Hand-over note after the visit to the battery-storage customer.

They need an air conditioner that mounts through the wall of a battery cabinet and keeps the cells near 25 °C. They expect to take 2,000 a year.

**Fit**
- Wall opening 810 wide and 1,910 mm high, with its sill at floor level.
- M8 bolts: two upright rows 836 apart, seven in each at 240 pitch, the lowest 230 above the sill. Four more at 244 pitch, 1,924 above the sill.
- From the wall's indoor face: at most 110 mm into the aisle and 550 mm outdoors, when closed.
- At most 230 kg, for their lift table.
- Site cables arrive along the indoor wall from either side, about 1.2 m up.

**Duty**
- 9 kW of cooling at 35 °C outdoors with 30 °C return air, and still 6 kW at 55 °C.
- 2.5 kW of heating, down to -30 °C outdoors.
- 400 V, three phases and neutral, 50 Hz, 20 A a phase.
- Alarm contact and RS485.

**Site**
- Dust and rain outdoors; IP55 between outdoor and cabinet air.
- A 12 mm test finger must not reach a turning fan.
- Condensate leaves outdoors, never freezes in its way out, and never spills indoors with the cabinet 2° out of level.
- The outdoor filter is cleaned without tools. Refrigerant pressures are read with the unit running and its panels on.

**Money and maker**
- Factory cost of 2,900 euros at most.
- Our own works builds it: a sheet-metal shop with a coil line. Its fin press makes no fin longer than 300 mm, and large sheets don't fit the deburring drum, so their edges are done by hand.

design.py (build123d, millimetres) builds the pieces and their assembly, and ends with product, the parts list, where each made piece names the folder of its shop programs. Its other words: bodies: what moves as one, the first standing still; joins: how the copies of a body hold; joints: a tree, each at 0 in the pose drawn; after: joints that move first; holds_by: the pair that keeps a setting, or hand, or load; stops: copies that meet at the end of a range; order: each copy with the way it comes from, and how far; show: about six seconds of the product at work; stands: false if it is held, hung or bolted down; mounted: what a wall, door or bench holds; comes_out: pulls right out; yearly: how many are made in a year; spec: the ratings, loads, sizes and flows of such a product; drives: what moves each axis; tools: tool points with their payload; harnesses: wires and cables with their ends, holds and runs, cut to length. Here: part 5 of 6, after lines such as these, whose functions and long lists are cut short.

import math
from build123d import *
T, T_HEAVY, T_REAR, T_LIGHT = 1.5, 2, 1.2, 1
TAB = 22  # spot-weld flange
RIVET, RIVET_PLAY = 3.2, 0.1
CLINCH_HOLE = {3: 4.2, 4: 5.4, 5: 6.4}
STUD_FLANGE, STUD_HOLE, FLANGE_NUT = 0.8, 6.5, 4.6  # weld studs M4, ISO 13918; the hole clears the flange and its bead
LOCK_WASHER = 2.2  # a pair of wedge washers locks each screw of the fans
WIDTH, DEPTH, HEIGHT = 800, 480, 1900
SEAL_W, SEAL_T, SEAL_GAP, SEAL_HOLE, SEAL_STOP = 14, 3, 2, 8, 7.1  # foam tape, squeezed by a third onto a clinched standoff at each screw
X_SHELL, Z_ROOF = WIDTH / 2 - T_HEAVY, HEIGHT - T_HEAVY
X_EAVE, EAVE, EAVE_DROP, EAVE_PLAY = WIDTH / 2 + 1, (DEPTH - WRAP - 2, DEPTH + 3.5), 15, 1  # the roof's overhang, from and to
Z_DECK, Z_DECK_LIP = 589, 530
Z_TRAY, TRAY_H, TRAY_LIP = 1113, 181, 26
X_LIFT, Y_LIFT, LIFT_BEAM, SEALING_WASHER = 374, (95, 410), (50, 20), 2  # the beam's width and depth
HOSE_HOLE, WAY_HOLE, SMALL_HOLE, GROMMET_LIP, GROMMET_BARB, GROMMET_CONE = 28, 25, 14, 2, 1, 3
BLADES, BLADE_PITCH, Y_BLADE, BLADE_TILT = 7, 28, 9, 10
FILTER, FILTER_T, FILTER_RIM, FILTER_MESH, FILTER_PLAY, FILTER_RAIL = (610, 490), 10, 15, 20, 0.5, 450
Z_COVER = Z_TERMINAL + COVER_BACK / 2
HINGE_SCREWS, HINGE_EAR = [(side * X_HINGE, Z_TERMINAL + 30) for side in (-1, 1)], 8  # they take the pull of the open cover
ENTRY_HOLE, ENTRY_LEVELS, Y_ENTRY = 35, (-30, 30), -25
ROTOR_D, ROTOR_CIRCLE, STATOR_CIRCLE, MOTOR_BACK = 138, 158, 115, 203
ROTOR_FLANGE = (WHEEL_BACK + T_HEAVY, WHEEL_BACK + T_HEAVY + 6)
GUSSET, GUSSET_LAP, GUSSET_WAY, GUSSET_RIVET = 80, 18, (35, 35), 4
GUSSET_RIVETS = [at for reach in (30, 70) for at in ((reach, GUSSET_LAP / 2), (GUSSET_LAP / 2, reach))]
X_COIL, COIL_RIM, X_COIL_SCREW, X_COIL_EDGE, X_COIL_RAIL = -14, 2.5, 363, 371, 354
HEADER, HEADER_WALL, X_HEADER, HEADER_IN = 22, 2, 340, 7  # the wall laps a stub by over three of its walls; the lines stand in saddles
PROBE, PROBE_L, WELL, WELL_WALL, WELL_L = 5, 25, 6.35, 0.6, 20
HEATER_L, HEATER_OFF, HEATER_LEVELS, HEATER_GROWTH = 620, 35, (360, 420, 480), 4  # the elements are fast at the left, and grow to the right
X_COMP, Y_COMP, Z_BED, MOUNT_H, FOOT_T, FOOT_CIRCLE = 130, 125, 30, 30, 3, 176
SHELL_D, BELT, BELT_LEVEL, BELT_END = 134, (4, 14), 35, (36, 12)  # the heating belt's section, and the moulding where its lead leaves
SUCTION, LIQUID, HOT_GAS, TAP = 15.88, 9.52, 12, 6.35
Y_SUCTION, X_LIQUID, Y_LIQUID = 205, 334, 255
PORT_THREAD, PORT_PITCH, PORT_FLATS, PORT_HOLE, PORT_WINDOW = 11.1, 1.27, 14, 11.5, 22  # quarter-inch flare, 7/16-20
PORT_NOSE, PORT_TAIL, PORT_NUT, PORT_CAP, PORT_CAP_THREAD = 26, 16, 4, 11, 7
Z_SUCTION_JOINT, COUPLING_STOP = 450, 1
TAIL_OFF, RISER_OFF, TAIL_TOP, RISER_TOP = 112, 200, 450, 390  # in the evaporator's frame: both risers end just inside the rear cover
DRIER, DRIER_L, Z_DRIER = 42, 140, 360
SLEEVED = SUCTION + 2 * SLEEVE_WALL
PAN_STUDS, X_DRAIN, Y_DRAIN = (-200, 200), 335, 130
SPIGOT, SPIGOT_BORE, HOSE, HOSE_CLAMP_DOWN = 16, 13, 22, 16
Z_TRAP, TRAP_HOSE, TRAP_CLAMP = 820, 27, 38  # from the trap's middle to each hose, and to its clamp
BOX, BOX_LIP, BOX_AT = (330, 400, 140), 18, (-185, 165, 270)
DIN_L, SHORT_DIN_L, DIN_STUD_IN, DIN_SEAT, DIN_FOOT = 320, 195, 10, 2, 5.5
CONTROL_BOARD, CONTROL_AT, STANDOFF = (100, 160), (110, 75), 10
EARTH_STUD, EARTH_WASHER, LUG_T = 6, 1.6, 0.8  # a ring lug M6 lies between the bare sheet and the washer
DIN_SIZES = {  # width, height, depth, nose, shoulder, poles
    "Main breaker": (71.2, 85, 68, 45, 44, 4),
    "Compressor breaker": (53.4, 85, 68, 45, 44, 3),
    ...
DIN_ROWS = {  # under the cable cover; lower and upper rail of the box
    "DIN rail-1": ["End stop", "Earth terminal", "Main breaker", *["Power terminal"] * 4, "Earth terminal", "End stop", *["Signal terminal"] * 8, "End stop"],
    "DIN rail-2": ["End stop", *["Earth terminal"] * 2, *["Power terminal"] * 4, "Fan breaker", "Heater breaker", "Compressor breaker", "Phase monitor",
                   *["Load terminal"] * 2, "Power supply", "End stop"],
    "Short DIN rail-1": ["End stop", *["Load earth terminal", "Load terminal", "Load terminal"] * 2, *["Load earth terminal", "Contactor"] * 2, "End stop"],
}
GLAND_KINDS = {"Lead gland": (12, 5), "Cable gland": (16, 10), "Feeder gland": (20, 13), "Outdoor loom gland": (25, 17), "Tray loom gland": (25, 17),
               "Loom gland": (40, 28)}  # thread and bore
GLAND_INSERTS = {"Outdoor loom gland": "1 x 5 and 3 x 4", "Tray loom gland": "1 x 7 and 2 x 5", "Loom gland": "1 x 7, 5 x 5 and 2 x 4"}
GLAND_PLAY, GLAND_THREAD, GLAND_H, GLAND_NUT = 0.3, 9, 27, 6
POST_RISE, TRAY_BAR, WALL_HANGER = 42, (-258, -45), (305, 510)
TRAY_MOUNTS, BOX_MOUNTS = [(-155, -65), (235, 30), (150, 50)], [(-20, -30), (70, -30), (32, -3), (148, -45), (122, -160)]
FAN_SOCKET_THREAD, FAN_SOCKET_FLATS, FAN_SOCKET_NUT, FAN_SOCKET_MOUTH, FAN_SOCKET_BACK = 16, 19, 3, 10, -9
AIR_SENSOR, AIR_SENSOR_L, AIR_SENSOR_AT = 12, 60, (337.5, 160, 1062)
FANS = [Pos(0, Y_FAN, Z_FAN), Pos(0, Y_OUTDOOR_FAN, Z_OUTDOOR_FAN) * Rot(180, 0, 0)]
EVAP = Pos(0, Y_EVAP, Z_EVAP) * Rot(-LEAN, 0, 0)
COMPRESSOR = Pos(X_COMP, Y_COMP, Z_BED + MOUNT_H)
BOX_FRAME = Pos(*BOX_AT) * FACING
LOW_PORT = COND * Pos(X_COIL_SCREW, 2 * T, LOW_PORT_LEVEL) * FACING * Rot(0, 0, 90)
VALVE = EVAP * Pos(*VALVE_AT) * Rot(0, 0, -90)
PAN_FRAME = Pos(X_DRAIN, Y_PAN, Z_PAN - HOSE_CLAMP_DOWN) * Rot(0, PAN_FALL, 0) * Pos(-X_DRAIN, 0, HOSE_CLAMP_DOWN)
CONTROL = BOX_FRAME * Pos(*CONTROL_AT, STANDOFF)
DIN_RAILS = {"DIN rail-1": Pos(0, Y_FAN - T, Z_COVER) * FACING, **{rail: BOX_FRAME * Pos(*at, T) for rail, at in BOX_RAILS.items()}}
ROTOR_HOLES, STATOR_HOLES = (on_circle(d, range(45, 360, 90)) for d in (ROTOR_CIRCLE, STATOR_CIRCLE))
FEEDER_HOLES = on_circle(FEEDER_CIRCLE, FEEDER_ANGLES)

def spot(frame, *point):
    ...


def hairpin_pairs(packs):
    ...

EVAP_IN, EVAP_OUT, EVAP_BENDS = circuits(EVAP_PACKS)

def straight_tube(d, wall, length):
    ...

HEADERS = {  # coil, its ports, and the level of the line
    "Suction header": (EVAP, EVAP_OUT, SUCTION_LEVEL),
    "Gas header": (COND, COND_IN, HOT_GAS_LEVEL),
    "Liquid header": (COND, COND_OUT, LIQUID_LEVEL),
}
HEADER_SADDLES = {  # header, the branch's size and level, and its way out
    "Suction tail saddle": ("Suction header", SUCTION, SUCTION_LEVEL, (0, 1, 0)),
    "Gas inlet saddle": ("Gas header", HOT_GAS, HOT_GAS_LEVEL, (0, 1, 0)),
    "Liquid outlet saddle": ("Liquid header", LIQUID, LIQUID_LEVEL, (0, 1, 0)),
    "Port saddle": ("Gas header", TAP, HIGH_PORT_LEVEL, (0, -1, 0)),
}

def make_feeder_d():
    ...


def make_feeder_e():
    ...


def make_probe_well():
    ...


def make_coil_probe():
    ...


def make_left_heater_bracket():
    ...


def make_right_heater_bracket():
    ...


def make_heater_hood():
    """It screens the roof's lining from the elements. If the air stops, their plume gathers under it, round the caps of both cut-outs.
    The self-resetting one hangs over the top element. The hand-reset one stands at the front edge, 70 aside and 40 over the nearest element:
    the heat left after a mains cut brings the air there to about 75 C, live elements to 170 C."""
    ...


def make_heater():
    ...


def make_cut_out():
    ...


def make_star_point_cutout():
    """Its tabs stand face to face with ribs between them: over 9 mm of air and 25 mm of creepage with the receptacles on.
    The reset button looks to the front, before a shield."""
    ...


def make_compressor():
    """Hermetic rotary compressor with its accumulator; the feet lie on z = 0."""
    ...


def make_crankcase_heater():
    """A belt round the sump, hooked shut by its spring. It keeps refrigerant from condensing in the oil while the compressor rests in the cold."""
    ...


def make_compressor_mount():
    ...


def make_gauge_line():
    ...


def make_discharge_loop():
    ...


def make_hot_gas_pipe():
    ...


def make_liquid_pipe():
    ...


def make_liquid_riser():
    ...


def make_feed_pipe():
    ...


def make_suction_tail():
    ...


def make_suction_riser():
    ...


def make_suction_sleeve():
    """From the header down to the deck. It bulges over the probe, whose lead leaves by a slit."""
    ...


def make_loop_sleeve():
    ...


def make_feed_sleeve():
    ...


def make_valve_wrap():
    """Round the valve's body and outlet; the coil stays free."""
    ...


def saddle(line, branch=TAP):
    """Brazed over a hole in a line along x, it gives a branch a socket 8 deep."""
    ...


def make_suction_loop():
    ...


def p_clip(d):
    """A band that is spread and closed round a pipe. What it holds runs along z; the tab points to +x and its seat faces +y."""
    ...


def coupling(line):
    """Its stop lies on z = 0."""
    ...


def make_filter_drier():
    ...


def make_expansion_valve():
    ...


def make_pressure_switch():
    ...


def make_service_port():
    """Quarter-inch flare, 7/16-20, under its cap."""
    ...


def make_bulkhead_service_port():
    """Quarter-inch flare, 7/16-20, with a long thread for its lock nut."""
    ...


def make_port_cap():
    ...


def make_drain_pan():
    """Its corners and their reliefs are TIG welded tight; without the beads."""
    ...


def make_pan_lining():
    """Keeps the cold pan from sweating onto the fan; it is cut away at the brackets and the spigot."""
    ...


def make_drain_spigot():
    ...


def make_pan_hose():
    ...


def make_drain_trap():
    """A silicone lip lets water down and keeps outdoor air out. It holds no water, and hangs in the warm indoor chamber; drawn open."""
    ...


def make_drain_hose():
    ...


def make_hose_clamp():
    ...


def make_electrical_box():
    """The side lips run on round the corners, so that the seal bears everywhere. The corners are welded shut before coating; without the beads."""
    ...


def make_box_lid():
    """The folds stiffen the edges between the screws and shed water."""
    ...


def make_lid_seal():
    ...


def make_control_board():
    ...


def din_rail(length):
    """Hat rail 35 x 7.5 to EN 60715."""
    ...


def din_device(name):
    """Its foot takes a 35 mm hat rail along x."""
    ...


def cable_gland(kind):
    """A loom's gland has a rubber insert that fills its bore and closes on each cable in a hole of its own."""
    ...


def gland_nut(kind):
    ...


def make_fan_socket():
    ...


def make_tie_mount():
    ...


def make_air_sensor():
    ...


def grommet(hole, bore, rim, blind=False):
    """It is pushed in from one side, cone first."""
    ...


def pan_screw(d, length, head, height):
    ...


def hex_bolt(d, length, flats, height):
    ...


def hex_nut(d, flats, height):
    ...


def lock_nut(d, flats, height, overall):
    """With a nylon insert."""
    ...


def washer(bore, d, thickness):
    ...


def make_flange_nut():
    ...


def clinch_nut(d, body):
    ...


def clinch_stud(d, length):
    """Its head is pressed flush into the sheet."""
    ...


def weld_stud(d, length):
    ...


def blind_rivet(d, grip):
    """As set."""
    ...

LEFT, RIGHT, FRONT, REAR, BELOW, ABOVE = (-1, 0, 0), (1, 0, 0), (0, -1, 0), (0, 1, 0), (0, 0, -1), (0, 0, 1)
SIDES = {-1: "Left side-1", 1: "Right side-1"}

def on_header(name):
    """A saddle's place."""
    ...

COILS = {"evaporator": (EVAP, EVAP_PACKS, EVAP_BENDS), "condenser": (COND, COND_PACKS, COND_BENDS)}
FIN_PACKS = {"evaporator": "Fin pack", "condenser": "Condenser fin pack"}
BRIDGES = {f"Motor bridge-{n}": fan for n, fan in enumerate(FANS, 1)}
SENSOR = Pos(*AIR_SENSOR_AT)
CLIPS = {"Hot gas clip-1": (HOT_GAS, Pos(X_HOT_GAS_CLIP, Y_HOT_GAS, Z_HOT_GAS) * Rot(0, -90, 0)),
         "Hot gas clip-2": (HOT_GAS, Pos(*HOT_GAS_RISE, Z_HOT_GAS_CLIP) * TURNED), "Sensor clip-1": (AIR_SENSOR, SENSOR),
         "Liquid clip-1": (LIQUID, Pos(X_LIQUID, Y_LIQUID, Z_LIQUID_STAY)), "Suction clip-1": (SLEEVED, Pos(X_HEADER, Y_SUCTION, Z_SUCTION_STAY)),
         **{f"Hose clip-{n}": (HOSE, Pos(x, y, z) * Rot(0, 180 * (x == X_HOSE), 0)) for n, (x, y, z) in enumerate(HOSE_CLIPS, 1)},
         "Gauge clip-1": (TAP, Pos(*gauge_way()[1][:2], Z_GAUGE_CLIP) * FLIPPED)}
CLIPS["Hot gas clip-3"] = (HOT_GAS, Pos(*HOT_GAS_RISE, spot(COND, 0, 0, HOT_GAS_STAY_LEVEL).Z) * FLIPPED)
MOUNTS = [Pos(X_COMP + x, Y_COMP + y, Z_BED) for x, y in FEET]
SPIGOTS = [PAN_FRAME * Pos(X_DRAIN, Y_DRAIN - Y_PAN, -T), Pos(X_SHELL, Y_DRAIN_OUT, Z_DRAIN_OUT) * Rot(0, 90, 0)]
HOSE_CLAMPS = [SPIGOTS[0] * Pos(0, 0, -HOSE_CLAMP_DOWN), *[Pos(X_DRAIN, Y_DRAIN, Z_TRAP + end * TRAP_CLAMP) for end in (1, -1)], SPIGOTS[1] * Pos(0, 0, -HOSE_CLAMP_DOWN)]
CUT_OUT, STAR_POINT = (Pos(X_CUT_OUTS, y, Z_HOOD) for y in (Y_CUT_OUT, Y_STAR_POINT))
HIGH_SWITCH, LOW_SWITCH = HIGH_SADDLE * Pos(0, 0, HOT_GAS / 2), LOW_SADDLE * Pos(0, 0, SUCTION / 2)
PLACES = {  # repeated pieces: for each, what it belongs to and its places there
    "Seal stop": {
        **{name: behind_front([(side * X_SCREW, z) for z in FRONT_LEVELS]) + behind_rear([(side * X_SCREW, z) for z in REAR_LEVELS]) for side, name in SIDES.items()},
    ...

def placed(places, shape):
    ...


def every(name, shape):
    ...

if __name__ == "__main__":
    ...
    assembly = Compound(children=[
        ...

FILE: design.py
        EVAP * make_feeder_d(),  # Feeder D-1
        EVAP * make_feeder_e(),  # Feeder E-1
        *every("Probe well", make_probe_well()),  # Probe well
        *every("Coil probe", make_coil_probe()),  # Coil probe
        EVAP * make_left_heater_bracket(),  # Left heater bracket-1
        EVAP * make_right_heater_bracket(),  # Right heater bracket-1
        make_heater_hood(),  # Heater hood-1
        *placed([EVAP * Pos(X_COIL, -HEATER_OFF, z) * Plane.YZ.location for z in HEATER_LEVELS], make_heater()),  # Heater
        CUT_OUT * make_cut_out(),  # Thermal cutout-1
        STAR_POINT * make_star_point_cutout(),  # Star point cutout-1

        COMPRESSOR * make_compressor(),  # Compressor-1
        COMPRESSOR * Pos(0, 0, BELT_LEVEL) * make_crankcase_heater(),  # Crankcase heater-1
        *placed(MOUNTS, make_compressor_mount()),  # Compressor mount
        make_discharge_loop(),  # Discharge loop-1
        make_hot_gas_pipe(),  # Hot gas pipe-1
        make_liquid_pipe(),  # Liquid pipe-1
        Pos(X_LIQUID, Y_LIQUID, Z_DRIER) * make_filter_drier(),  # Filter drier-1
        make_liquid_riser(),  # Liquid riser-1
        VALVE * make_expansion_valve(),  # Expansion valve-1
        make_feed_pipe(),  # Feed pipe-1
        make_suction_tail(),  # Suction tail-1
        make_suction_riser(),  # Suction riser-1
        *placed([Pos(X_HEADER, Y_SUCTION, Z_SUCTION_JOINT), EVAP * Pos(X_HEADER, RISER_OFF, RISER_TOP)], coupling(SUCTION)),  # Suction coupling
        make_suction_loop(),  # Suction loop-1
        make_suction_sleeve(),  # Suction sleeve-1
        make_loop_sleeve(),  # Loop sleeve-1
        make_feed_sleeve(),  # Feed sleeve-1
        VALVE * make_valve_wrap(),  # Valve wrap-1
        *every("Hot gas saddle", saddle(HOT_GAS)),  # Hot gas saddle
        *every("Suction saddle", saddle(SUCTION)),  # Suction saddle
        HIGH_SWITCH * make_pressure_switch(),  # High pressure switch-1
        LOW_SWITCH * make_pressure_switch(),  # Low pressure switch-1
        on_header("Port saddle") * Pos(0, 0, HEADER / 2) * make_service_port(),  # Service port-1
        make_gauge_line(),  # Gauge line-1
        LOW_PORT * make_bulkhead_service_port(),  # Bulkhead service port-1
        LOW_PORT * Pos(0, 0, T) * hex_nut(PORT_THREAD, PORT_FLATS, PORT_NUT),  # Port nut-1
        LOW_PORT * Pos(0, 0, PORT_NOSE - PORT_CAP_THREAD) * make_port_cap(),  # Port cap-1
        CLIPS["Gauge clip-1"][1] * p_clip(TAP),  # Gauge clip-1
        *placed([CLIPS[f"Hot gas clip-{n}"][1] for n in (1, 2, 3)], p_clip(HOT_GAS)),  # Hot gas clip
        CLIPS["Liquid clip-1"][1] * p_clip(LIQUID),  # Liquid clip-1
        CLIPS["Suction clip-1"][1] * p_clip(SLEEVED),  # Suction clip-1
        PAN_FRAME * make_drain_pan(),  # Drain pan-1
        PAN_FRAME * make_pan_lining(),  # Pan lining-1
        *placed(SPIGOTS, make_drain_spigot()),  # Drain spigot
        Pos(X_DRAIN, Y_DRAIN, Z_TRAP + TRAP_HOSE) * make_pan_hose(),  # Pan hose-1
        Pos(X_DRAIN, Y_DRAIN, Z_TRAP) * make_drain_trap(),  # Drain trap-1
        make_drain_hose(),  # Drain hose-1
        *placed(HOSE_CLAMPS, make_hose_clamp()),  # Hose clamp
        *placed([clip for d, clip in CLIPS.values() if d == HOSE], p_clip(HOSE)),  # Hose clip

        BOX_FRAME * make_electrical_box(),  # Electrical box-1
        BOX_FRAME * Pos(0, 0, BOX[2]) * make_lid_seal(),  # Lid seal-1
        BOX_FRAME * Pos(0, 0, BOX[2] + SEAL_GAP) * make_box_lid(),  # Box lid-1
        CONTROL * make_control_board(),  # Control board-1
        *placed([DIN_RAILS["DIN rail-1"], DIN_RAILS["DIN rail-2"]], din_rail(DIN_L)),  # DIN rail
        DIN_RAILS["Short DIN rail-1"] * din_rail(SHORT_DIN_L),  # Short DIN rail-1
        *every("Main breaker", din_device("Main breaker")),  # Main breaker
        *every("Compressor breaker", din_device("Compressor breaker")),  # Compressor breaker
        *every("Heater breaker", din_device("Heater breaker")),  # Heater breaker
        *every("Fan breaker", din_device("Fan breaker")),  # Fan breaker
        *every("Contactor", din_device("Contactor")),  # Contactor
        *every("Power supply", din_device("Power supply")),  # Power supply
        *every("Phase monitor", din_device("Phase monitor")),  # Phase monitor
        *every("Power terminal", din_device("Power terminal")),  # Power terminal
        *every("Earth terminal", din_device("Earth terminal")),  # Earth terminal
        *every("Load terminal", din_device("Load terminal")),  # Load terminal
        *every("Load earth terminal", din_device("Load earth terminal")),  # Load earth terminal
        *every("Signal terminal", din_device("Signal terminal")),  # Signal terminal
        *every("End stop", din_device("End stop")),  # End stop
        *every("Lead gland", cable_gland("Lead gland")),  # Lead gland
        *every("Lead gland nut", gland_nut("Lead gland")),  # Lead gland nut
        *every("Cable gland", cable_gland("Cable gland")),  # Cable gland
        *every("Cable gland nut", gland_nut("Cable gland")),  # Cable gland nut
        *every("Feeder gland", cable_gland("Feeder gland")),  # Feeder gland
        *every("Feeder gland nut", gland_nut("Feeder gland")),  # Feeder gland nut
        *every("Loom gland", cable_gland("Loom gland")),  # Loom gland
        *every("Loom gland nut", gland_nut("Loom gland")),  # Loom gland nut
        *every("Outdoor loom gland", cable_gland("Outdoor loom gland")),  # Outdoor loom gland
        *every("Outdoor loom gland nut", gland_nut("Outdoor loom gland")),  # Outdoor loom gland nut
        *every("Tray loom gland", cable_gland("Tray loom gland")),  # Tray loom gland
        *every("Tray loom gland nut", gland_nut("Tray loom gland")),  # Tray loom gland nut
        *every("Fan socket", make_fan_socket()),  # Fan socket
        *every("Fan mains connector", make_fan_socket()),  # Fan mains connector
        *every("Fan socket nut", hex_nut(FAN_SOCKET_THREAD, FAN_SOCKET_FLATS, FAN_SOCKET_NUT)),  # Fan socket nut
        *every("Tie mount", make_tie_mount()),  # Tie mount
        SENSOR * make_air_sensor(),  # Return air sensor-1
        SENSOR * p_clip(AIR_SENSOR),  # Sensor clip-1
        *every("Earth stud", clinch_stud(EARTH_STUD, 16)),  # Earth stud
        *every("Earth washer", washer(6.4, 12, EARTH_WASHER)),  # Earth washer
        *every("Earth nut", lock_nut(6, 10, 5.2, 7)),  # Earth nut
        *every("Standoff", straight_tube(CLINCH_HOLE[3], 0.6, STANDOFF)),  # Standoff
        *every("Board screw", pan_screw(3, 6, 5.6, 2.4)),  # Board screw

        *every("Grommet", grommet(HOSE_HOLE, HOSE, 34)),  # Grommet
        *every("Liquid line grommet", grommet(SMALL_HOLE, LIQUID, 18)),  # Liquid line grommet
        *every("Suction line grommet", grommet(WAY_HOLE, SUCTION, 31)),  # Suction line grommet
        *every("Clinch nut M4", clinch_nut(4, 7.9)),  # Clinch nut M4
        *every("Clinch nut M5", clinch_nut(5, 8.7)),  # Clinch nut M5
        *every("Screw M4", pan_screw(4, 10, 8, 3.1)),  # Screw M4
        *every("Screw M5", pan_screw(5, 10, 9.5, 3.7)),  # Screw M5
        *every("Tapping screw", pan_screw(2.9, 8, 5.5, 2.4)),  # Tapping screw
        *every("Motor bolt", hex_bolt(6, 12, 10, 4)),  # Motor bolt
        *every("Lock washer M5", washer(5.4, 10.8, LOCK_WASHER)),  # Lock washer M5
        *every("Lock washer M6", washer(6.5, 10.8, LOCK_WASHER)),  # Lock washer M6
        *every("Blanking bolt", hex_bolt(10, 16, 16, 6.4)),  # Blanking bolt
        *every("Sealing washer", washer(10.5, 20, SEALING_WASHER)),  # Sealing washer
        *every("Weld stud", weld_stud(4, 10)),  # Weld stud
        *every("Clinch stud", clinch_stud(4, 10)),  # Clinch stud
        *every("Nut M4", lock_nut(4, 7, 3.2, 5)),  # Nut M4
        *every("Flange nut", make_flange_nut()),  # Flange nut
        *every("Nut M8", lock_nut(8, 13, 6.8, 9.2)),  # Nut M8
        *every("Weld nut M8", hex_nut(8, 14, 6.5)),  # Weld nut M8
        *every("Lifting nut", hex_nut(10, 17, 8)),  # Lifting nut
        *every("Heater nut", hex_nut(14, 21, 7)),  # Heater nut
        *every("Blind rivet", blind_rivet(RIVET, 2 * T)),  # Blind rivet
        *every("Short rivet", blind_rivet(RIVET, T + T_LIGHT)),  # Short rivet
        *every("Gusset rivet", blind_rivet(GUSSET_RIVET, T + T_HEAVY)),  # Gusset rivet
    ])


# ======== Pieces

STEEL, STAINLESS, ALUMINIUM, FIN_STRIP = "galvanised steel DX51D", "stainless steel 304", "aluminium 5052-H32", "aluminium 1050-H14"
LIGHT, GREY = "#dcdcd8 paint", "#8b8e93 paint"


def made(material, finish, *names):
    return {name: {"folder": name.lower().replace(" ", "_"), "material": material, "finish": finish} for name in names}


def unit(what, material, finish, grams, **more):
    return {"bought": what, "material": material, "finish": finish, "grams": grams, **more}


def threads(male, d, pitch, z0, z1, centres=((0, 0),)):
    return [{"male": male, "d": d, "pitch": pitch, "from": [x, y, z0], "to": [x, y, z1]} for x, y in centres]


def rail_device(what, grams, finish="light grey plastic"):
    return unit(what, "PA6-GF30 V0", finish, grams)


PANEL_SEALS = ("Lower side seal", "Upper side seal", "Rear side seal", "Rear cover seal", "Cross seal")
FAN_MOTOR = "outer-rotor EC fan motor 230 V 750 W, 1350 rpm, 0-10 V, with ball bearings and thermal protection"
HINGE = "weld-on hinge 55 x 40 x 1.5, steel, reverse assembled"
HIGH_SIDE = 45  # bar at most, as R410A needs at 55 C outdoors

PIECES = {
    **made(STEEL, GREY, "Left side", "Right side", "Base", "Roof", "Deck", "Partition", "Terminal tray", "Rear rail", "Fan post", "Evaporator rail",
           "Condenser rail", "Box post", "Compressor bed", "Pan bracket", "Cable bar", "Cable hanger", "Pipe stay", "Inlet panel", "Outlet panel", "Rear cover",
           "Filter box", "Filter rail", "Rail cleat", "Lifting beam", "Cable post", "Electrical box", "Box lid", "Roof rail", "Port cover"),
    **made(STEEL, LIGHT, "Side flange", "Top flange", "Lower panel", "Return panel", "Terminal panel", "Upper panel", "Grille frame", "Grille neck",
           "Cable cover", "Cover cleat", "Entry plate", "Fan plate", "Site cable bridge", "Panel stiffener"),
    "Cover stiffener": {"folder": "panel_stiffener", "material": STEEL, "finish": GREY},
    **made(STEEL, "zinc steel", "Display bracket", "Motor bridge", "Bridge gusset", "Evaporator left plate", "Evaporator right plate", "Left heater bracket",
           "Right heater bracket", "Heater hood", "Hot gas stay", "Fan runner"),
    **made(ALUMINIUM, "aluminium", "Collar upright", "Collar rail", "Condenser left plate", "Condenser right plate", "Evaporator baffle", "Condenser baffle",
           "Evaporator top plate"),
    **made(ALUMINIUM, "#55564c paint", "Inlet ring"),
    **made("foam", "black rubber", "Long side gasket", "Short side gasket", "Top gasket", *PANEL_SEALS, "Lid seal", "Roof lining", "Deck lining",
           "Partition lining", "Slant lining", "Rear lining", "Side lining", "Plenum lining", "Pan lining", "Fan seal", "Roof edge lining",
           "Left wall lining", "Right wall lining", "Lower panel lining", "Pan plug"),
    **made("copper", "copper", "Hairpin", "Return bend", "Suction header", "Gas header", "Liquid header", "Header stub", "Feeder A", "Feeder B", "Feeder C",
           "Feeder D", "Feeder E", "Discharge loop", "Hot gas pipe", "Liquid pipe", "Liquid riser", "Feed pipe", "Suction tail", "Suction riser", "Suction loop",
           "Gauge line", "Probe well"),
    **made(ALUMINIUM, "#5c4c2e paint", "Wheel disc", "Wheel shroud", "Wheel vane"),
    **made(FIN_STRIP, "#566a90 aluminium", "Fin pack"),  # its strip comes with a hydrophilic film, so the condensate runs down the leaning fins
    **made(FIN_STRIP, "aluminium", "Condenser fin pack"),
    **made("aluminium 6063-T6", "#b4b4b2 paint", "Blade"),
    **made("brass C360", "brass", "Distributor", "Feeder bush"),
    **made(STAINLESS, "stainless steel", "Drain pan", "Drain spigot", "Header gutter", "Tier gutter", "Downpipe", "Evaporator skirt"),
    **made("ABS V0", "#ecece8 plastic", "Display case"),
    **made("FR4", "green", "Display board", "Control board"),
    "Compressor": unit("hermetic rotary compressor R410A with accumulator, 400 V three-phase 2600 W, 10 kW cooling, with thermal protector, "
                       f"tropical class, {HIGH_SIDE} bar", "mild steel S235", "black paint", 21000),
    "Crankcase heater": unit("self-regulating PTC crankcase heating belt 230 V 40 W, double insulated, with spring clip, for a shell of 134",
                             "silicone", "#b5532f rubber", 70),
    "Compressor mount": unit("rubber buffer mount 40 x 30 M8, two studs 23 mm", "rubber", "black rubber", 93,
                             threads=threads(True, 8, 1.25, 0, -23) + threads(True, 8, 1.25, MOUNT_H, MOUNT_H + 23)),
    "Fan motor stator": unit(FAN_MOTOR, "aluminium A380", "aluminium", 3600, threads=threads(False, 6, 1, MOTOR_BACK, MOTOR_BACK - 14, STATOR_HOLES)),
    "Fan motor rotor": unit(FAN_MOTOR, "mild steel S235", "#8a7c58 paint", 2100, threads=threads(False, 5, 0.8, *ROTOR_FLANGE, ROTOR_HOLES)),
    "Heater": unit("finned straight tubular heating element 230 V 1000 W, air, 620 mm, one bush M14 and one plain to slide", STAINLESS, "stainless steel", 520,
                   threads=threads(True, 14, 1.5, -HEATER_L / 2, -HEATER_L / 2 - 15)),
    "Thermal cutout": unit("self-resetting snap disc thermal cut-out 85 C, 250 V 10 A, air stream mounting", "steatite", "white plastic", 8),
    "Star point cutout": unit("hand-reset three-pole star-point snap disc thermal cut-out 110 C, 400 V 16 A, air stream mounting, side button", "steatite", "white plastic", 45),
    "Expansion valve": unit("electronic expansion valve R410A, 12 V stepper 500 steps, 3/8 in sockets", "brass", "brass", 190),
    "Filter drier": unit("copper filter drier 42 x 140, 3/8 in sockets, 45 bar", "copper", "copper", 260),
    "High pressure switch": unit(f"pressure switch with leads, opens over {HIGH_SIDE} bar, 24 V 2 A, 1/4 in braze stub", "brass", "brass", 35),
    "Low pressure switch": unit("pressure switch with leads, opens under 0.5 bar, closes over 1.5 bar, 24 V 2 A, 1/4 in braze stub", "brass", "brass", 35),
    "Service port": unit("access valve 1/4 in flare with core and cap, 1/4 in braze stub", "brass", "brass", 25),
    "Bulkhead service port": unit("bulkhead access valve 1/4 in flare with core, 1/4 in braze socket", "brass", "brass", 32,
                                  threads=threads(True, PORT_THREAD, PORT_PITCH, 0, PORT_NOSE)),
    "Port nut": unit("bulkhead lock nut 7/16-20", "brass", "brass", 2.5, threads=threads(False, PORT_THREAD, PORT_PITCH, 0, PORT_NUT)),
    "Port cap": unit("sealing cap for 1/4 in flare, 7/16-20", "brass", "brass", 9, threads=threads(False, PORT_THREAD, PORT_PITCH, 0, PORT_CAP_THREAD)),
    "Coil probe": unit("NTC temperature probe 10 kohm, copper shell 5 x 25, with leads", "copper", "copper", 4),
    "Return air sensor": unit("temperature and humidity sensor 12 x 60, 5 V, NTC 10 kohm and 1-3.6 V, with leads", "ABS", "black plastic", 9),
    **{name: unit(f"P-clip {size}, band 12 x 0.6, nylon-coated steel", "mild steel S235", "black paint", 4, flexible=True) for name, size in (
        ("Hot gas clip", "12 mm"), ("Liquid clip", "3/8 in"), ("Suction clip", "34 mm"), ("Sensor clip", "12 mm"), ("Hose clip", "22 mm"), ("Gauge clip", "1/4 in"))},
    "Air filter": unit("washable aluminium mesh air filter 610 x 490 x 10", ALUMINIUM, "aluminium", 620),
    "Header cap": unit("copper refrigeration end cap 22, 48 bar", "copper", "copper", 11),
    "Suction coupling": unit("copper coupling 5/8 in", "copper", "copper", 10),
    "Hot gas saddle": unit("copper braze-on saddle for 12 mm tube, 1/4 in socket", "copper", "copper", 7),
    "Suction saddle": unit("copper braze-on saddle for 5/8 in tube, 1/4 in socket", "copper", "copper", 9),
    **{name: unit(f"copper braze-on saddle for {HEADER} mm tube, {line} mm socket", "copper", "copper", grams)
       for (name, (_, line, *_)), grams in zip(HEADER_SADDLES.items(), (18, 15, 13, 11))},
    **{name: unit(f"slit foam pipe insulation {bore} x 9, closed cell, cut to length", "foam", "black rubber", grams)
       for name, bore, grams in (("Suction sleeve", 16, 60), ("Loop sleeve", 16, 26), ("Feed sleeve", 10, 7))},
    "Valve wrap": unit("self-adhesive foam insulation tape, closed cell", "foam", "black rubber", 2),
    **{name: unit("drain hose 16 x 22, EPDM with wire helix, least bend radius 50, cut to length", "rubber EPDM", "black rubber", grams)
       for name, grams in (("Pan hose", 110), ("Drain hose", 270))},
    "Drain trap": unit("waterless in-line condensate trap with silicone lip valve, for 16 mm hose", "PP", "white plastic", 22),
    "Hose clamp": unit("ear hose clamp 22, stainless", STAINLESS, "stainless steel", 5),
    "Keypad": unit("membrane keypad 73 x 73, 7 keys, self-adhesive", "PET", "#77777f plastic", 6),
    "LCD": unit("graphic LCD glass 128 x 64 dots, serial, 3.3 V, 50.8 x 30.5", "glass", "#7d9874 plastic", 11),
    "Hinge fixed leaf": unit(HINGE, "mild steel S235", LIGHT, 19),
    "Hinge moving leaf": unit(HINGE, "mild steel S235", LIGHT, 15),
    "DIN rail": unit("DIN rail 35 x 7.5 x 320, slotted, EN 60715", "mild steel S235", "zinc steel", 105),
    "Short DIN rail": unit("DIN rail 35 x 7.5 x 195, slotted, EN 60715", "mild steel S235", "zinc steel", 64),
    "Main breaker": rail_device("circuit breaker 4-pole C20 400 V 6 kA", 272),
    "Compressor breaker": rail_device("circuit breaker 3-pole C16 400 V 6 kA", 204),
    "Heater breaker": rail_device("circuit breaker 3-pole C10 400 V 6 kA", 204),
    "Fan breaker": rail_device("circuit breaker 2-pole C10 400 V 6 kA", 136),
    "Contactor": rail_device("contactor 3-pole 25 A, coil 24 V DC", 254),
    "Power supply": rail_device("rail power supply 230 V to 24 V 1.5 A 36 W", 120),
    "Phase monitor": rail_device("phase sequence relay 400 V", 70),
    "Power terminal": rail_device("rail terminal 10 mm2 57 A", 14),
    "Earth terminal": rail_device("rail earth terminal 10 mm2", 26, "green plastic"),
    "Load terminal": rail_device("rail terminal 4 mm2 32 A", 9),
    "Load earth terminal": rail_device("rail earth terminal 4 mm2", 13, "green plastic"),
    "Signal terminal": rail_device("rail terminal 2.5 mm2 24 A", 7),
    "End stop": rail_device("screw end clamp for 35 mm rail", 10),
    **{kind: unit(f"nylon cable gland M{thread} x 1.5, IP66, "
                  + (f"with multi-hole sealing insert {GLAND_INSERTS[kind]} mm" if kind in GLAND_INSERTS else f"for cable to {bore} mm"),
                  "PA6", "light grey plastic", grams, threads=threads(True, thread, 1.5, 0, -GLAND_THREAD))
       for (kind, (thread, bore)), grams in zip(GLAND_KINDS.items(), (5, 9, 13, 20, 20, 55))},
    **{f"{kind} nut": unit(f"nylon gland lock nut M{thread} x 1.5", "PA6", "light grey plastic", 2, threads=threads(False, thread, 1.5, 0, GLAND_NUT))
       for kind, (thread, _) in GLAND_KINDS.items()},
    "Tie mount": unit("self-adhesive cable tie mount 19 x 19", "PA6", "white plastic", 0.8),
    "Entry grommet": unit("push-in membrane grommet, hole 35, cable to 28, panel 1.5", "rubber", "black rubber", 6),
    "Grommet": unit("push-in grommet, hole 28, bore 22, panel 1.5", "rubber", "black rubber", 2.5),
    "Liquid line grommet": unit("slit push-in grommet, hole 14, bore 3/8 in, panel 1.5", "rubber", "black rubber", 1),
    "Suction line grommet": unit("slit push-in grommet, hole 25, bore 5/8 in, panel 1.5", "rubber", "black rubber", 3),
    **{name: unit(f"M12 panel connector, {kind}, IP67, rear mounting M16 x 1.5", "brass C360", "chrome", 20,
                  threads=threads(True, FAN_SOCKET_THREAD, 1.5, 0, FAN_SOCKET_MOUTH))
       for name, kind in (("Fan socket", "A-coded, 4 poles, 250 V 4 A"), ("Fan mains connector", "S-coded, 2 pins and earth, 630 V 16 A"))},
    "Fan socket nut": unit("connector lock nut M16 x 1.5", "brass C360", "chrome", 2.8, threads=threads(False, FAN_SOCKET_THREAD, 1.5, 0, FAN_SOCKET_NUT)),
    "Blade pin": unit("round-head grooved pin 3 x 12, ISO 8746, stainless", STAINLESS, "stainless steel", 0.85),
    "Blind rivet": unit("dome-head blind rivet 3.2 x 8, steel, ISO 15979", "mild steel S235", "zinc steel", 0.8, set=True),
    "Short rivet": unit("dome-head blind rivet 3.2 x 6, stainless A2, ISO 15983", STAINLESS, "stainless steel", 0.7, set=True),
    "Gusset rivet": unit("dome-head blind rivet 4 x 8, steel, ISO 15979", "mild steel S235", "zinc steel", 1.3, set=True),
    "Weld stud": unit("weld stud M4 x 10, ISO 13918 PT, stainless", STAINLESS, "stainless steel", 1, threads=threads(True, 4, 0.7, STUD_FLANGE, 10)),
    "Flange nut": unit("serrated flange nut M4, stainless A2", STAINLESS, "stainless steel", 1.5, threads=threads(False, 4, 0.7, 0, FLANGE_NUT)),
    "Lock washer M5": unit("wedge lock washer pair M5, wide for slots, 5.4 x 10.8 x 2.2, stainless, DIN 25201", STAINLESS, "stainless steel", 1.1),
    "Lock washer M6": unit("wedge lock washer pair M6, 6.5 x 10.8 x 2.2, stainless, DIN 25201", STAINLESS, "stainless steel", 0.9),
    "Weld nut M8": unit("hexagon weld nut M8, DIN 929", "mild steel S235", "steel", 6, threads=threads(False, 8, 1.25, 0, 6.5)),
    "Lifting nut": unit("hexagon weld nut M10, DIN 929", "mild steel S235", "steel", 10, threads=threads(False, 10, 1.5, 0, 8)),
    **{name: {"bought": size, "finish": "stainless steel"} for name, size in {
        "Screw M4": "ISO7045 M4x10", "Screw M5": "ISO7045 M5x10", "Cover screw": "ISO7045 M4x8", "Blanking bolt": "ISO4017 M10x16",
        "Tapping screw": "TAPPING 2.9x8", "Motor bolt": "ISO4017 M6x12", "Nut M4": "ISO10511 M4", "Nut M8": "ISO7040 M8", "Earth nut": "ISO7040 M6",
        "Earth washer": "ISO7089 M6", "Heater nut": "ISO4035 M14x1.5", "Wave washer": "DIN137 M3", "Board screw": "ISO7045 M3x6"}.items()},
    **{name: {"bought": size} for name, size in {
        "Clinch nut M4": "CLINCH M4", "Clinch nut M5": "CLINCH M5", "Standoff": "STANDOFF M3x10", "Clinch stud": "STUD M4x10",
        "Seal stop": "STANDOFF M4x3.5", "Earth stud": "STUD M6x16", "Sealing washer": "NYLON M10"}.items()},
}
PIECES["Hairpin"]["set"] = True  # expanded and belled in the fins


# ======== Joins

def listed(name):
    """Copy, owner and place for each copy of a repeated piece."""
    flat = [(owner, place) for owner, places in PLACES[name].items() for place in places]
    return [(f"{name}-{n}", owner, place) for n, (owner, place) in enumerate(flat, 1)]


def copies(name, owner=None):
    return [copy for copy, its, _ in listed(name) if owner in (None, its)]


def numbered(name, count):
    return [f"{name}-{n}" for n in range(1, count + 1)]


def to_owners(kind, *names):
    return [[copy, owner, kind] for name in names for copy, owner, _ in listed(name)]


def chain(kind, *names):
    return [[a, b, kind] for a, b in zip(names, names[1:])]


PLACE_OF = {copy: place for name in PLACES for copy, _, place in listed(name)}
FEEDERS = [f"Feeder {letter}-1" for letter in "ABCDE"]


def coil_joins(name):
    """Hairpins are expanded into the fins' collars and the end plates ("crimp"); bends, stubs and bushes are torch brazed into them ("solder")."""
    frame, packs, bends = COILS[name]
    hairpins, fins = copies("Hairpin", name), copies(FIN_PACKS[name])
    hairpin_at = {hole: copy for copy, pair in zip(hairpins, hairpin_pairs(packs)) for hole in pair}
    joins = [[copy, pack, "crimp"] for k, copy in enumerate(hairpins) for n, pack in enumerate(fins) if n * packs // len(fins) == k * packs // len(hairpins)]
    joins += [[copy, f"{name.capitalize()} {side} plate-1", "crimp"] for copy in hairpins for side in ("left", "right")]
    joins += [[copy, hairpin_at[hole], "solder"] for copy, pair in zip(copies("Return bend", name), bends) for hole in pair]
    for tube, (coil, ports, _) in HEADERS.items():
        if coil is frame:
            joins += [[copy, hairpin_at[port], "solder"] for copy, port in zip(copies("Header stub", f"{tube}-1"), ports)]
    for bush, line, port in zip(copies("Feeder bush", name), FEEDERS, EVAP_IN[::-1]):
        joins += chain("solder", hairpin_at[port], bush, line, "Distributor-1")
    return joins


JOINS = [
    # The shell is spot welded at its laps and stitch welded where an edge stands on a sheet.
    # After coating, its seams and corner reliefs are filled with polyurethane sealant; without the beads
    *[[f"{name}-1", side, "weld"] for name in ("Base", "Roof", "Deck", "Partition", "Terminal tray") for side in SIDES.values()],
    *[[copy, SIDES[(-1, 1)[k % 2]], "weld"] for name, count in (("Fan post", 4), ("Evaporator rail", 2), ("Condenser rail", 2))
      for k, copy in enumerate(numbered(name, count))],
    *[[post, sheet, "weld"] for post in numbered("Box post", 2) for sheet in ("Base-1", "Deck-1")],
    *chain("weld", "Pan bracket-1", "Terminal tray-1", "Pan bracket-2"),
    ["Deck-1", "Partition-1", "weld"], ["Compressor bed-1", "Base-1", "weld"], ["Filter box-1", "Inlet panel-1", "weld"],
    ["Roof rail-1", "Roof-1", "weld"], ["Drain spigot-1", "Drain pan-1", "weld"], ["Drain spigot-2", "Right side-1", "weld"],
    *chain("weld", "Grille neck-1", "Grille frame-1", "Grille neck-2"),
    *[[copy, "Terminal panel-1", "weld"] for name in ("Cover cleat", "Entry plate", "Hinge fixed leaf") for copy in numbered(name, 2)],
    *chain("weld", "Hinge moving leaf-1", "Cable cover-1", "Hinge moving leaf-2"),
    *[[vane, f"Wheel {plate}-{n}", "weld"] for n in (1, 2) for vane in copies("Wheel vane", f"wheel {n}") for plate in ("disc", "shroud")],
    *to_owners("weld", "Weld stud", "Weld nut M8", "Lifting nut", "Lifting beam", "Cable bar", "Cable hanger", "Cable post", "Pipe stay", "Filter rail",
               "Rail cleat", "Site cable bridge", "Panel stiffener", "Cover stiffener", "Downpipe"),
    ["Air filter-1", "Filter rail-1", "rests"],
    *[[rivet, sheet, "stake"] for bridge in BRIDGES for k, rivet in enumerate(copies("Gusset rivet", bridge))
      for sheet in (bridge, copies("Bridge gusset", bridge)[k // len(GUSSET_RIVETS)])],
    *to_owners("press", "Clinch nut M4", "Clinch nut M5", "Clinch stud", "Earth stud", "Standoff", "Seal stop", "Blade pin"),
    # The refrigerant circuit is torch brazed throughout
    *coil_joins("evaporator"), *coil_joins("condenser"),
    *to_owners("solder", "Header stub", "Header cap", "Probe well", "Hot gas saddle", "Suction saddle", *HEADER_SADDLES),
    *chain("solder", "Suction header-1", "Suction tail-1", "Suction coupling-2", "Suction riser-1", "Suction coupling-1", "Suction loop-1", "Compressor-1",
           "Discharge loop-1", "Hot gas pipe-1", "Gas header-1"),
    *chain("solder", "Liquid header-1", "Liquid pipe-1", "Filter drier-1", "Liquid riser-1", "Expansion valve-1", "Feed pipe-1", "Distributor-1"),
    ["High pressure switch-1", "Hot gas saddle-1", "solder"], ["Service port-1", "Port saddle-1", "solder"],
    ["Low pressure switch-1", "Suction saddle-1", "solder"], *chain("solder", "Suction saddle-2", "Gauge line-1", "Bulkhead service port-1"),
    ["LCD-1", "Display board-1", "solder"],
    # Foam, tie mounts and keypad are self-adhesive; the probes are bedded in heat-conducting silicone.
    *to_owners("glue", *PANEL_SEALS, "Fan seal", "Roof edge lining", "Tie mount", "Coil probe"),
    *[[f"{name}-{n}", side, "glue"] for name in ("Side lining", "Plenum lining") for n, side in enumerate(SIDES.values(), 1)],
    *[join for side in SIDES.values() for join in chain("glue", side, *copies("Pan plug", side))],
    *[[f"{gasket} side gasket-{n}", f"Side flange-{n}", "glue"] for gasket in ("Long", "Short") for n in (1, 2)],
    *[[f"{a}-1", f"{b}-1", "glue"] for a, b in (
        ("Top gasket", "Top flange"), ("Roof lining", "Roof"), ("Deck lining", "Deck"), ("Partition lining", "Partition"), ("Slant lining", "Partition"),
        ("Rear lining", "Rear cover"), ("Pan lining", "Drain pan"), ("Lid seal", "Electrical box"), ("Keypad", "Display case"),
        ("Suction sleeve", "Suction riser"), ("Suction sleeve", "Suction tail"), ("Loop sleeve", "Suction loop"), ("Feed sleeve", "Feed pipe"),
        ("Valve wrap", "Expansion valve"), ("Left wall lining", "Left side"), ("Right wall lining", "Right side"), ("Lower panel lining", "Lower panel"))],
    *chain("clamp", "Hose clamp-1", "Pan hose-1", "Hose clamp-2"), *chain("clamp", "Hose clamp-3", "Drain hose-1", "Hose clamp-4"),
    *chain("press", "Drain spigot-1", "Pan hose-1", "Drain trap-1", "Drain hose-1", "Drain spigot-2"),  # pushed on, and squeezed tight by the clamps
    *to_owners("clamp", "End stop"), ["Crankcase heater-1", "Compressor-1", "clamp"],
    *chain("clamp", "Hot gas clip-1", "Hot gas pipe-1", "Hot gas clip-2"), ["Liquid clip-1", "Liquid riser-1", "clamp"], ["Suction clip-1", "Suction sleeve-1", "clamp"],
    ["Hot gas clip-3", "Hot gas pipe-1", "clamp"], ["Gauge clip-1", "Gauge line-1", "clamp"],
    ["Sensor clip-1", "Return air sensor-1", "clamp"], ["Hose clip-1", "Pan hose-1", "clamp"], ["Hose clip-2", "Drain hose-1", "clamp"],
]

# ======== Order of assembly

OUT, OUTDOORS = (0, -DEPTH, 0), (0, DEPTH, 0)
RISER_POSE, Y_RISER_FEED = Rot(8, -4, 90), 170
RISER_LIFT = [0, 0, 25]  # a riser is lifted while the line below is brought under it
GAUGE_DRAWN = [0, -24, 0]  # and the gauge line, whose port has no nut yet, is drawn forward


def put(names, way=None, travel=60, **more):
    step = {"put": [names] if isinstance(names, str) else list(names), **more}
    return {**step, "from": list(way), "travel": travel} if way else step


def led(names, *moves, **more):
    """Straight moves, from the piece's place outward."""
    return put(names, path=[list(move) for move in moves], **more)


def swung_in(name, x, y):
    """A riser is fed down aslant through the upper front opening, is led into its hole in the deck, and is then swung upright."""
    u, v, up = (Vector(way_of(RISER_POSE, way)) for way in (RIGHT, REAR, ABOVE))
    axis = Vector(v.Z - up.Y, up.X - u.Z, u.Y - v.X)
    turn = {"at": [x, y, Z_DECK], "axis": list(axis.normalized()), "angle": math.degrees(math.atan2(axis.length, u.X + v.Y + up.Z - 1))}
    return led(name, up * 262, (0, Y_RISER_FEED - y, 0), up * 640, OUT, turn=turn)


def group(name, *steps):
    return {"group": name, "steps": list(steps)}


def way_of(frame, way=ABOVE):
    return tuple(round(v, 6) + 0.0 for v in spot(frame, *way) - frame.position)


def fit(name, owner=None, travel=12, way=ABOVE):
    """Each copy comes in along its own axis."""
    steps = {}
    for copy, its, place in listed(name):
        if owner in (None, its):
            steps.setdefault(way_of(place, way), []).append(copy)
    return [put(names, along, travel) for along, names in steps.items()]


def reach_in(copy, travel, *moves):
    """Along its own axis, after moves round what is in the way."""
    return led(copy, Vector(way_of(PLACE_OF[copy])) * travel, *moves)


def studded(copy, *more):
    """A sheet with its nuts and studs, as a group of the same name."""
    hardware = ("Clinch nut M4", "Clinch nut M5", "Standoff", "Weld stud", "Weld nut M8", "Lifting nut", "Cable bar")
    return group(copy, put(copy), *[step for name in hardware for step in fit(name, copy, TAB)],
                 *[step for name in ("Clinch stud", "Earth stud", "Seal stop") for step in fit(name, copy, TAB, BELOW)], *more)


def side_steps(n, side):
    angles = [f"Fan post-{n}", f"Fan post-{n + 2}", f"Evaporator rail-{n}", f"Condenser rail-{n}"]
    return [*map(studded, angles), studded(SIDES[side], *[put(f"@{angle}", (-side, 0, 0)) for angle in angles], *fit("Pipe stay", SIDES[side], way=LEFT),
                                           *fit("Cable hanger", SIDES[side], TAB), *fit("Rail cleat", SIDES[side], way=LEFT))]


def header_group(name):
    return group(name, put(f"{name}-1"), *fit("Header stub", f"{name}-1"), *fit("Header cap", f"{name}-1", way=BELOW),
                 *[step for fitting in HEADER_SADDLES for step in fit(fitting, f"{name}-1")], *fit("Probe well", f"{name}-1", way=RIGHT))


def coil_steps(name):
    return [put(f"{name.capitalize()} right plate-1"), *[put(pack, LEFT, 20) for pack in copies(FIN_PACKS[name])],
            put(f"{name.capitalize()} left plate-1", LEFT, 20), put(copies("Hairpin", name), LEFT, 650), put(copies("Return bend", name), RIGHT, 12)]


def locked(owner):
    return [*fit("Lock washer M5", owner), *fit("Screw M5", owner)]


def fan_steps(n):
    """A module goes in after the wiring and comes out by its six screws; drawn out a hand's breadth, it stands on its runners while its two plugs are undone."""
    inlet, back, bridge = way_of(FANS[n - 1], FRONT), way_of(FANS[n - 1], REAR), f"Motor bridge-{n}"
    return [group(f"wheel {n}", put(f"Wheel disc-{n}"), put(copies("Wheel vane", f"wheel {n}"), inlet), put(f"Wheel shroud-{n}", inlet)),
            group(f"inlet {n}", put(f"Fan plate-{n}"), *fit("Weld stud", f"Fan plate-{n}"), put(f"Inlet ring-{n}", back), *fit("Blind rivet", f"inlet {n}"),
                  *fit("Fan seal", f"Fan plate-{n}")),
            studded(bridge, *fit("Bridge gusset", bridge), *fit("Gusset rivet", bridge), *fit("Fan runner", bridge, way=REAR), *fit("Gusset rivet", f"runners {n}"),
                    *fit("Fan mains connector", bridge, TAB, BELOW), *fit("Fan socket", bridge, TAB, BELOW), *fit("Fan socket nut", bridge, TAB),
                    put([f"Fan motor stator-{n}", f"Fan motor rotor-{n}"], inlet, 220), *fit("Lock washer M6", f"fan {n}"), *fit("Motor bolt", f"fan {n}", 15),
                    *fit("Tie mount", bridge), put(f"@wheel {n}", inlet, 180), *locked(f"wheel {n}"), put(f"@inlet {n}", inlet), *locked(f"bridge {n}"),
                    *fit("Flange nut", bridge)),
            put(f"@{bridge}", inlet, 300), *locked(f"fan {n}")]


def rail_group(rail):
    waiting = {name: iter(copies(name, rail)) for name in DIN_SIZES}
    return group(rail, put(rail), *[put(next(waiting[name]), RIGHT, DIN_L) for name in DIN_ROWS[rail]])


def clip_screw_steps(clip, *moves):
    moves = moves or ((-60, 0, 0), OUT)
    return [reach_in(*copies(name, clip), travel, *moves) for name, travel in (("Screw M4", CLIPS[clip][0] + 20), ("Nut M4", 8))]


def pipe_clip_steps(clip, *moves):
    return [put(clip, in_place="opened"), *clip_screw_steps(clip, *moves)]


def gland_steps(sheet, *moves, nut_travel=12):
    glands = [copy for kind in GLAND_KINDS for copy in copies(kind, sheet)]
    glands.sort(key=lambda copy: -abs(PLACE_OF[copy].position.X))
    return [*[reach_in(copy, 25, *moves, (-PLACE_OF[copy].position.X / 4, 0, 0), OUT) for copy in glands],
            *[step for kind in GLAND_KINDS for step in fit(f"{kind} nut", sheet, nut_travel)]]


ORDER = [
    # Shell
    *side_steps(1, -1), *side_steps(2, 1),
    *map(studded, ("Compressor bed-1", "Box post-1", "Box post-2", "Partition-1", "Rear rail-1", "Roof rail-1", *copies("Lifting beam"))),
    studded("Deck-1", *fit("Cable hanger", "Deck-1", TAB), *fit("Cable post", travel=2 * POST_RISE, way=REAR)),
    studded("Roof-1", *[put(f"@{beam}", BELOW) for beam in (*copies("Lifting beam"), "Roof rail-1")]),
    studded("Base-1", put("@Compressor bed-1", ABOVE), put("@Box post-1", ABOVE), put("@Box post-2", ABOVE)),
    studded("Terminal tray-1", put(numbered("Pan bracket", 2), REAR)),
    put("@Base-1"), put("@Deck-1", ABOVE), put("@Left side-1", LEFT),
    *[put(f"@{name}-1", RIGHT, WIDTH) for name in ("Partition", "Terminal tray", "Roof")],
    put("@Right side-1", RIGHT), put("Drain spigot-2", RIGHT),
    # Gauge line and risers, each in one piece
    group("gauge line", put("Gauge line-1"), put("Bulkhead service port-1", REAR, 12)),
    led("@gauge line", (0, -PORT_NOSE - 1, 0), (-80, 0, 0), OUTDOORS),
    group("suction riser", put("Suction riser-1"), *fit("Probe well", "Suction riser-1", way=FRONT)),
    swung_in("@suction riser", X_HEADER, Y_SUCTION), swung_in("Liquid riser-1", X_LIQUID, Y_LIQUID),
    # The condenser is brazed to its lines and leak tested on the bench
    header_group("Gas header"), header_group("Liquid header"),
    group("condenser", *coil_steps("condenser"), put("@Gas header", RIGHT, 30), put("@Liquid header", RIGHT, 30), put("Liquid pipe-1", FRONT),
          put("Filter drier-1", ABOVE), put("Hot gas stay-1", FRONT), *fit("Gusset rivet", "hot gas stay"), put("Hot gas pipe-1", FRONT), *fit("Hot gas saddle"),
          put("High pressure switch-1", ABOVE, 12), put("Service port-1", REAR, 12), *pipe_clip_steps("Hot gas clip-3", (0, 0, 30))),
    led("@condenser", (0, 86, 0), (-60, 0, 0), OUTDOORS, aside={"Liquid riser-1": RISER_LIFT}), *fit("Screw M4", "condenser"),
    put("Condenser baffle-1", REAR), *fit("Screw M4", "Condenser baffle-1"), put("@Rear rail-1", REAR, 100), *fit("Blind rivet", "rear rail"),
    *pipe_clip_steps("Hot gas clip-1"), *pipe_clip_steps("Hot gas clip-2", (0, 0, -30), (0, 60, 0), (-60, 0, 0), OUTDOORS),
    # Compressor
    put(numbered("Compressor mount", 3), ABOVE, 30), led("Compressor-1", (0, 0, 42), OUT),
    *[reach_in(nut, 25, way) for nut, way in zip(copies("Nut M8"), (OUTDOORS, OUT, OUT))],
    group("suction loop", put("Suction loop-1"), put("Suction coupling-1", ABOVE), *fit("Suction saddle"), put("Low pressure switch-1", LEFT, 12)),
    led("Discharge loop-1", (0, 0, 12), (85, 0, 0), OUT),
    led("@suction loop", (0, 0, 12), (-12, 0, 0), OUT,
        aside={**dict.fromkeys(("Suction riser-1", "Probe well-1"), RISER_LIFT), **dict.fromkeys(("Gauge line-1", "Bulkhead service port-1"), GAUGE_DRAWN)}),
    put("Port nut-1", REAR, 30), put("Port cap-1", REAR, 12),
    # Drain pan and evaporator
    studded("Drain pan-1", put("Drain spigot-1", BELOW), put("Pan lining-1", BELOW)), led("@Drain pan-1", (0, 0, 24), OUT),
    *[reach_in(nut, 12, (0, 0, -250), OUT) for nut in copies("Flange nut", "pan")],
    header_group("Suction header"), group("tier gutter", put("Tier gutter-1"), *fit("Downpipe")),
    group("evaporator", *coil_steps("evaporator"), *fit("Feeder bush"), *[put(line, RIGHT, 40) for _, line in sorted(zip(FEEDER_HOLES, FEEDERS))],
          *fit("Probe well", "Feeder E-1", way=RIGHT), put("Distributor-1", way_of(EVAP)), put("@Suction header", RIGHT, 30), put("Suction tail-1", way_of(EVAP, REAR)),
          put("Suction coupling-2", way_of(EVAP, BELOW)), put("Feed pipe-1", way_of(EVAP)), put("Expansion valve-1", LEFT),
          put("Header gutter-1", RIGHT), *fit("Short rivet", "gutter"), put("@tier gutter", way_of(EVAP, REAR)), put("Evaporator top plate-1", way_of(EVAP), 12),
          *fit("Short rivet", "casing"), reach_in("Coil probe-2", -WELL_L - 1, (60, 0, 0))),
    led("@evaporator", Vector(way_of(EVAP)) * 38, OUT), *fit("Screw M4", "evaporator"),
    # The last eight joints are brazed now, in the bare shell: two just inside the rear cover, six in the open compressor bay.
    # The compressor's mounts and the pan's lining lie far from them; all other foam, rubber and plastics come after the leak test
    *pipe_clip_steps("Liquid clip-1"), *pipe_clip_steps("Gauge clip-1", (0, 0, -30), (-8, 0, 0), OUT),
    *[led(f"{name} wall lining-1", (-side * 26, 0, 1), OUT) for side, name in ((-1, "Left"), (1, "Right"))],
    *[led(plug, (0, -24, 0), (-side * 40, 0, 0), OUT) for side, name in SIDES.items() for plug in copies("Pan plug", name)],
    led("Evaporator skirt-1", Vector(way_of(EVAP, FRONT)) * 80, OUT), *fit("Short rivet", "skirt"),
    *[led(f"Side lining-{n}", (-side * 26, 0, 1), OUTDOORS) for n, side in enumerate(SIDES, 1)],  # the large linings are bent to pass the openings
    led("Partition lining-1", (0, -2, 0), (-90, 0, 0), OUT), led("Slant lining-1", (0, 0, 60), Vector(way_of(EVAP)) * 380, OUTDOORS),
    led(["Roof lining-1", *copies("Roof edge lining")], (0, 0, -TAB), OUT), led("Deck lining-1", (0, 0, 10), OUT),
    *[led(f"Plenum lining-{n}", (-side * 60, -15, 1), OUT) for n, side in enumerate(SIDES, 1)],
    led("Evaporator baffle-1", (0, -150, 0), (0, 0, -30), OUT), *fit("Screw M4", "Evaporator baffle-1"),
    *fit("Grommet"), put(["Suction line grommet-1", "Liquid line grommet-1"], in_place="opened"),
    *gland_steps("deck"), *gland_steps("tray", (0, 0, -150)), *gland_steps("tray top", nut_travel=2 * TRAY_LIP),
    put("Crankcase heater-1", in_place="wound"),  # laid round once and hooked
    reach_in("Coil probe-1", -WELL_L - 1, (-80, -10, 0), (0, 0, -150), OUT),
    reach_in("Coil probe-3", -WELL_L - 1, (0, -30, 0), (-100, 0, 0), (0, 0, -400), OUTDOORS),
    put(["Suction sleeve-1", "Loop sleeve-1", "Feed sleeve-1"], in_place="opened"), put("Valve wrap-1", in_place="wound"), *pipe_clip_steps("Suction clip-1"),
    *fit("Tie mount", "Evaporator left plate-1"), *fit("Tie mount", "Evaporator right plate-1"), *fit("Tie mount", "Evaporator skirt-1"),
    group("sensor", put("Sensor clip-1"), put("Return air sensor-1", BELOW)), led("@sensor", (0, -10, 0), (-60, 0, 0), OUT), *clip_screw_steps("Sensor clip-1"),
    # Heaters and drain
    group("heater bank", put("Left heater bracket-1"), put(numbered("Heater", 3), RIGHT), *fit("Heater nut", travel=40), put("Right heater bracket-1", RIGHT),
          *fit("Tie mount", "Right heater bracket-1"), put("Heater hood-1", ABOVE), *fit("Blind rivet", "hood"),
          put(["Thermal cutout-1", "Star point cutout-1"], ABOVE), *fit("Tapping screw", "cut-outs")),
    put("@heater bank", FRONT, 350), *fit("Screw M4", "heater bank"),
    put("Drain hose-1", in_place="threaded"), put(["Hose clamp-3", "Hose clamp-4"], along="Drain hose-1"), led("Drain trap-1", (0, 0, 25), (-60, 0, 0), OUT),
    put("Pan hose-1", in_place="threaded"), put(["Hose clamp-1", "Hose clamp-2"], along="Pan hose-1"),
    *pipe_clip_steps("Hose clip-1"), *pipe_clip_steps("Hose clip-2"),
    # Electrics
    *map(rail_group, DIN_ROWS),
    put("@DIN rail-1", FRONT), *fit("Nut M4", "DIN rail-1"),
    *[reach_in(mount, 12, (0, 0, -z / 2), OUT) for mount, (_, z) in zip(copies("Tie mount", "Terminal tray-1"), TRAY_MOUNTS)],
    *fit("Earth washer", "Terminal tray-1", TAB), *fit("Earth nut", "Terminal tray-1", TAB),
    studded("Electrical box-1", *[reach_in(mount, 12, (0, 0, 10), OUT) for mount in copies("Tie mount", "Electrical box-1")],
            put("Control board-1", FRONT, 150), *fit("Board screw"), put("@DIN rail-2", FRONT, 150), *fit("Nut M4", "DIN rail-2"),
            put("@Short DIN rail-1", FRONT, 150), *fit("Nut M4", "Short DIN rail-1"),
            *fit("Earth washer", "Electrical box-1", TAB), *fit("Earth nut", "Electrical box-1", TAB), *gland_steps("box", (0, 0, 20)), put("Lid seal-1", FRONT)),
    put("@Electrical box-1", FRONT, 180), *fit("Screw M5", "box"), put("Box lid-1", FRONT), *fit("Screw M4", "lid"),
    # Fans
    *fan_steps(1), *fan_steps(2),
    # Rear panels
    *[step for name in PANEL_SEALS for step in fit(name, way=FRONT)],
    group("inlet panel", put("Inlet panel-1"), put("Filter box-1", REAR), put(copies("Filter rail"), REAR)),
    group("rear cover", put("Rear cover-1"), put(copies("Cover stiffener"), FRONT), put("Rear lining-1", FRONT)), studded("Outlet panel-1"),
    put("@inlet panel", REAR, 20), put("@Outlet panel-1", REAR, 40),
    led("@rear cover", (0, 1, -EAVE_DROP), (0, 30, 0), turn={"at": [0, DEPTH, Z_ROOF - T], "axis": RIGHT, "angle": 4}), *fit("Screw M4", "rear"),
    put("Port cover-1", REAR, 30), *fit("Screw M4", "port cover"), put("Air filter-1", ABOVE, FILTER[1]),
    # Front panels
    studded("Grille frame-1", put("Grille neck-1", REAR), put("Grille neck-2", REAR), put(numbered("Blade", BLADES), REAR),
            put(copies("Wave washer"), REAR), *fit("Blade pin", travel=17)),
    studded("Display bracket-1"), group("display board", put("Display board-1"), put("LCD-1", FRONT)),
    group("display", put("Display case-1"), put("Keypad-1", FRONT), put("@display board", REAR), *fit("Tapping screw", "board"),
          put("@Display bracket-1", REAR), *fit("Tapping screw", "case")),
    group("upper panel", put("Upper panel-1"), put("@Grille frame-1", FRONT), *fit("Flange nut", "grille"), put("@display", REAR), *fit("Screw M4", "display")),
    group("return panel", put("Return panel-1"), put(numbered("Collar upright", 2), REAR), put(numbered("Collar rail", 2), REAR),
          *fit("Short rivet", "collar")),
    group("lower panel", put("Lower panel-1"), put(copies("Panel stiffener"), REAR), put("Lower panel lining-1", REAR)),
    put("@lower panel", FRONT, 20), put("@return panel", FRONT), put("@upper panel", FRONT), *fit("Screw M4", "front"),
    # Cable cover
    studded("Cover cleat-1"), studded("Cover cleat-2"), studded("Cable cover-1", *fit("Flange nut", "Cable cover-1")),
    group("cable cover", put("Terminal panel-1"), put("@Cover cleat-1", FRONT), put("@Cover cleat-2", FRONT), put(numbered("Entry plate", 2), FRONT),
          *fit("Site cable bridge"), *[put([f"Hinge fixed leaf-{n}", f"Hinge moving leaf-{n}"], FRONT) for n in (1, 2)], put("@Cable cover-1", FRONT)),
    put("@cable cover", FRONT),
    *[reach_in(copy, 14, (0, -14, Z_COVER + ENTRY_LEVELS[0] - z), (x / 3, 0, 0)) for copy, (x, z) in zip(copies("Screw M4", "hinges"), HINGE_SCREWS)],
    *[led(copy, (0, -25, 0), (math.copysign(30, place.position.X), 0, 0)) for copy, owner, place in listed("Screw M4") if owner == "terminal panel"],
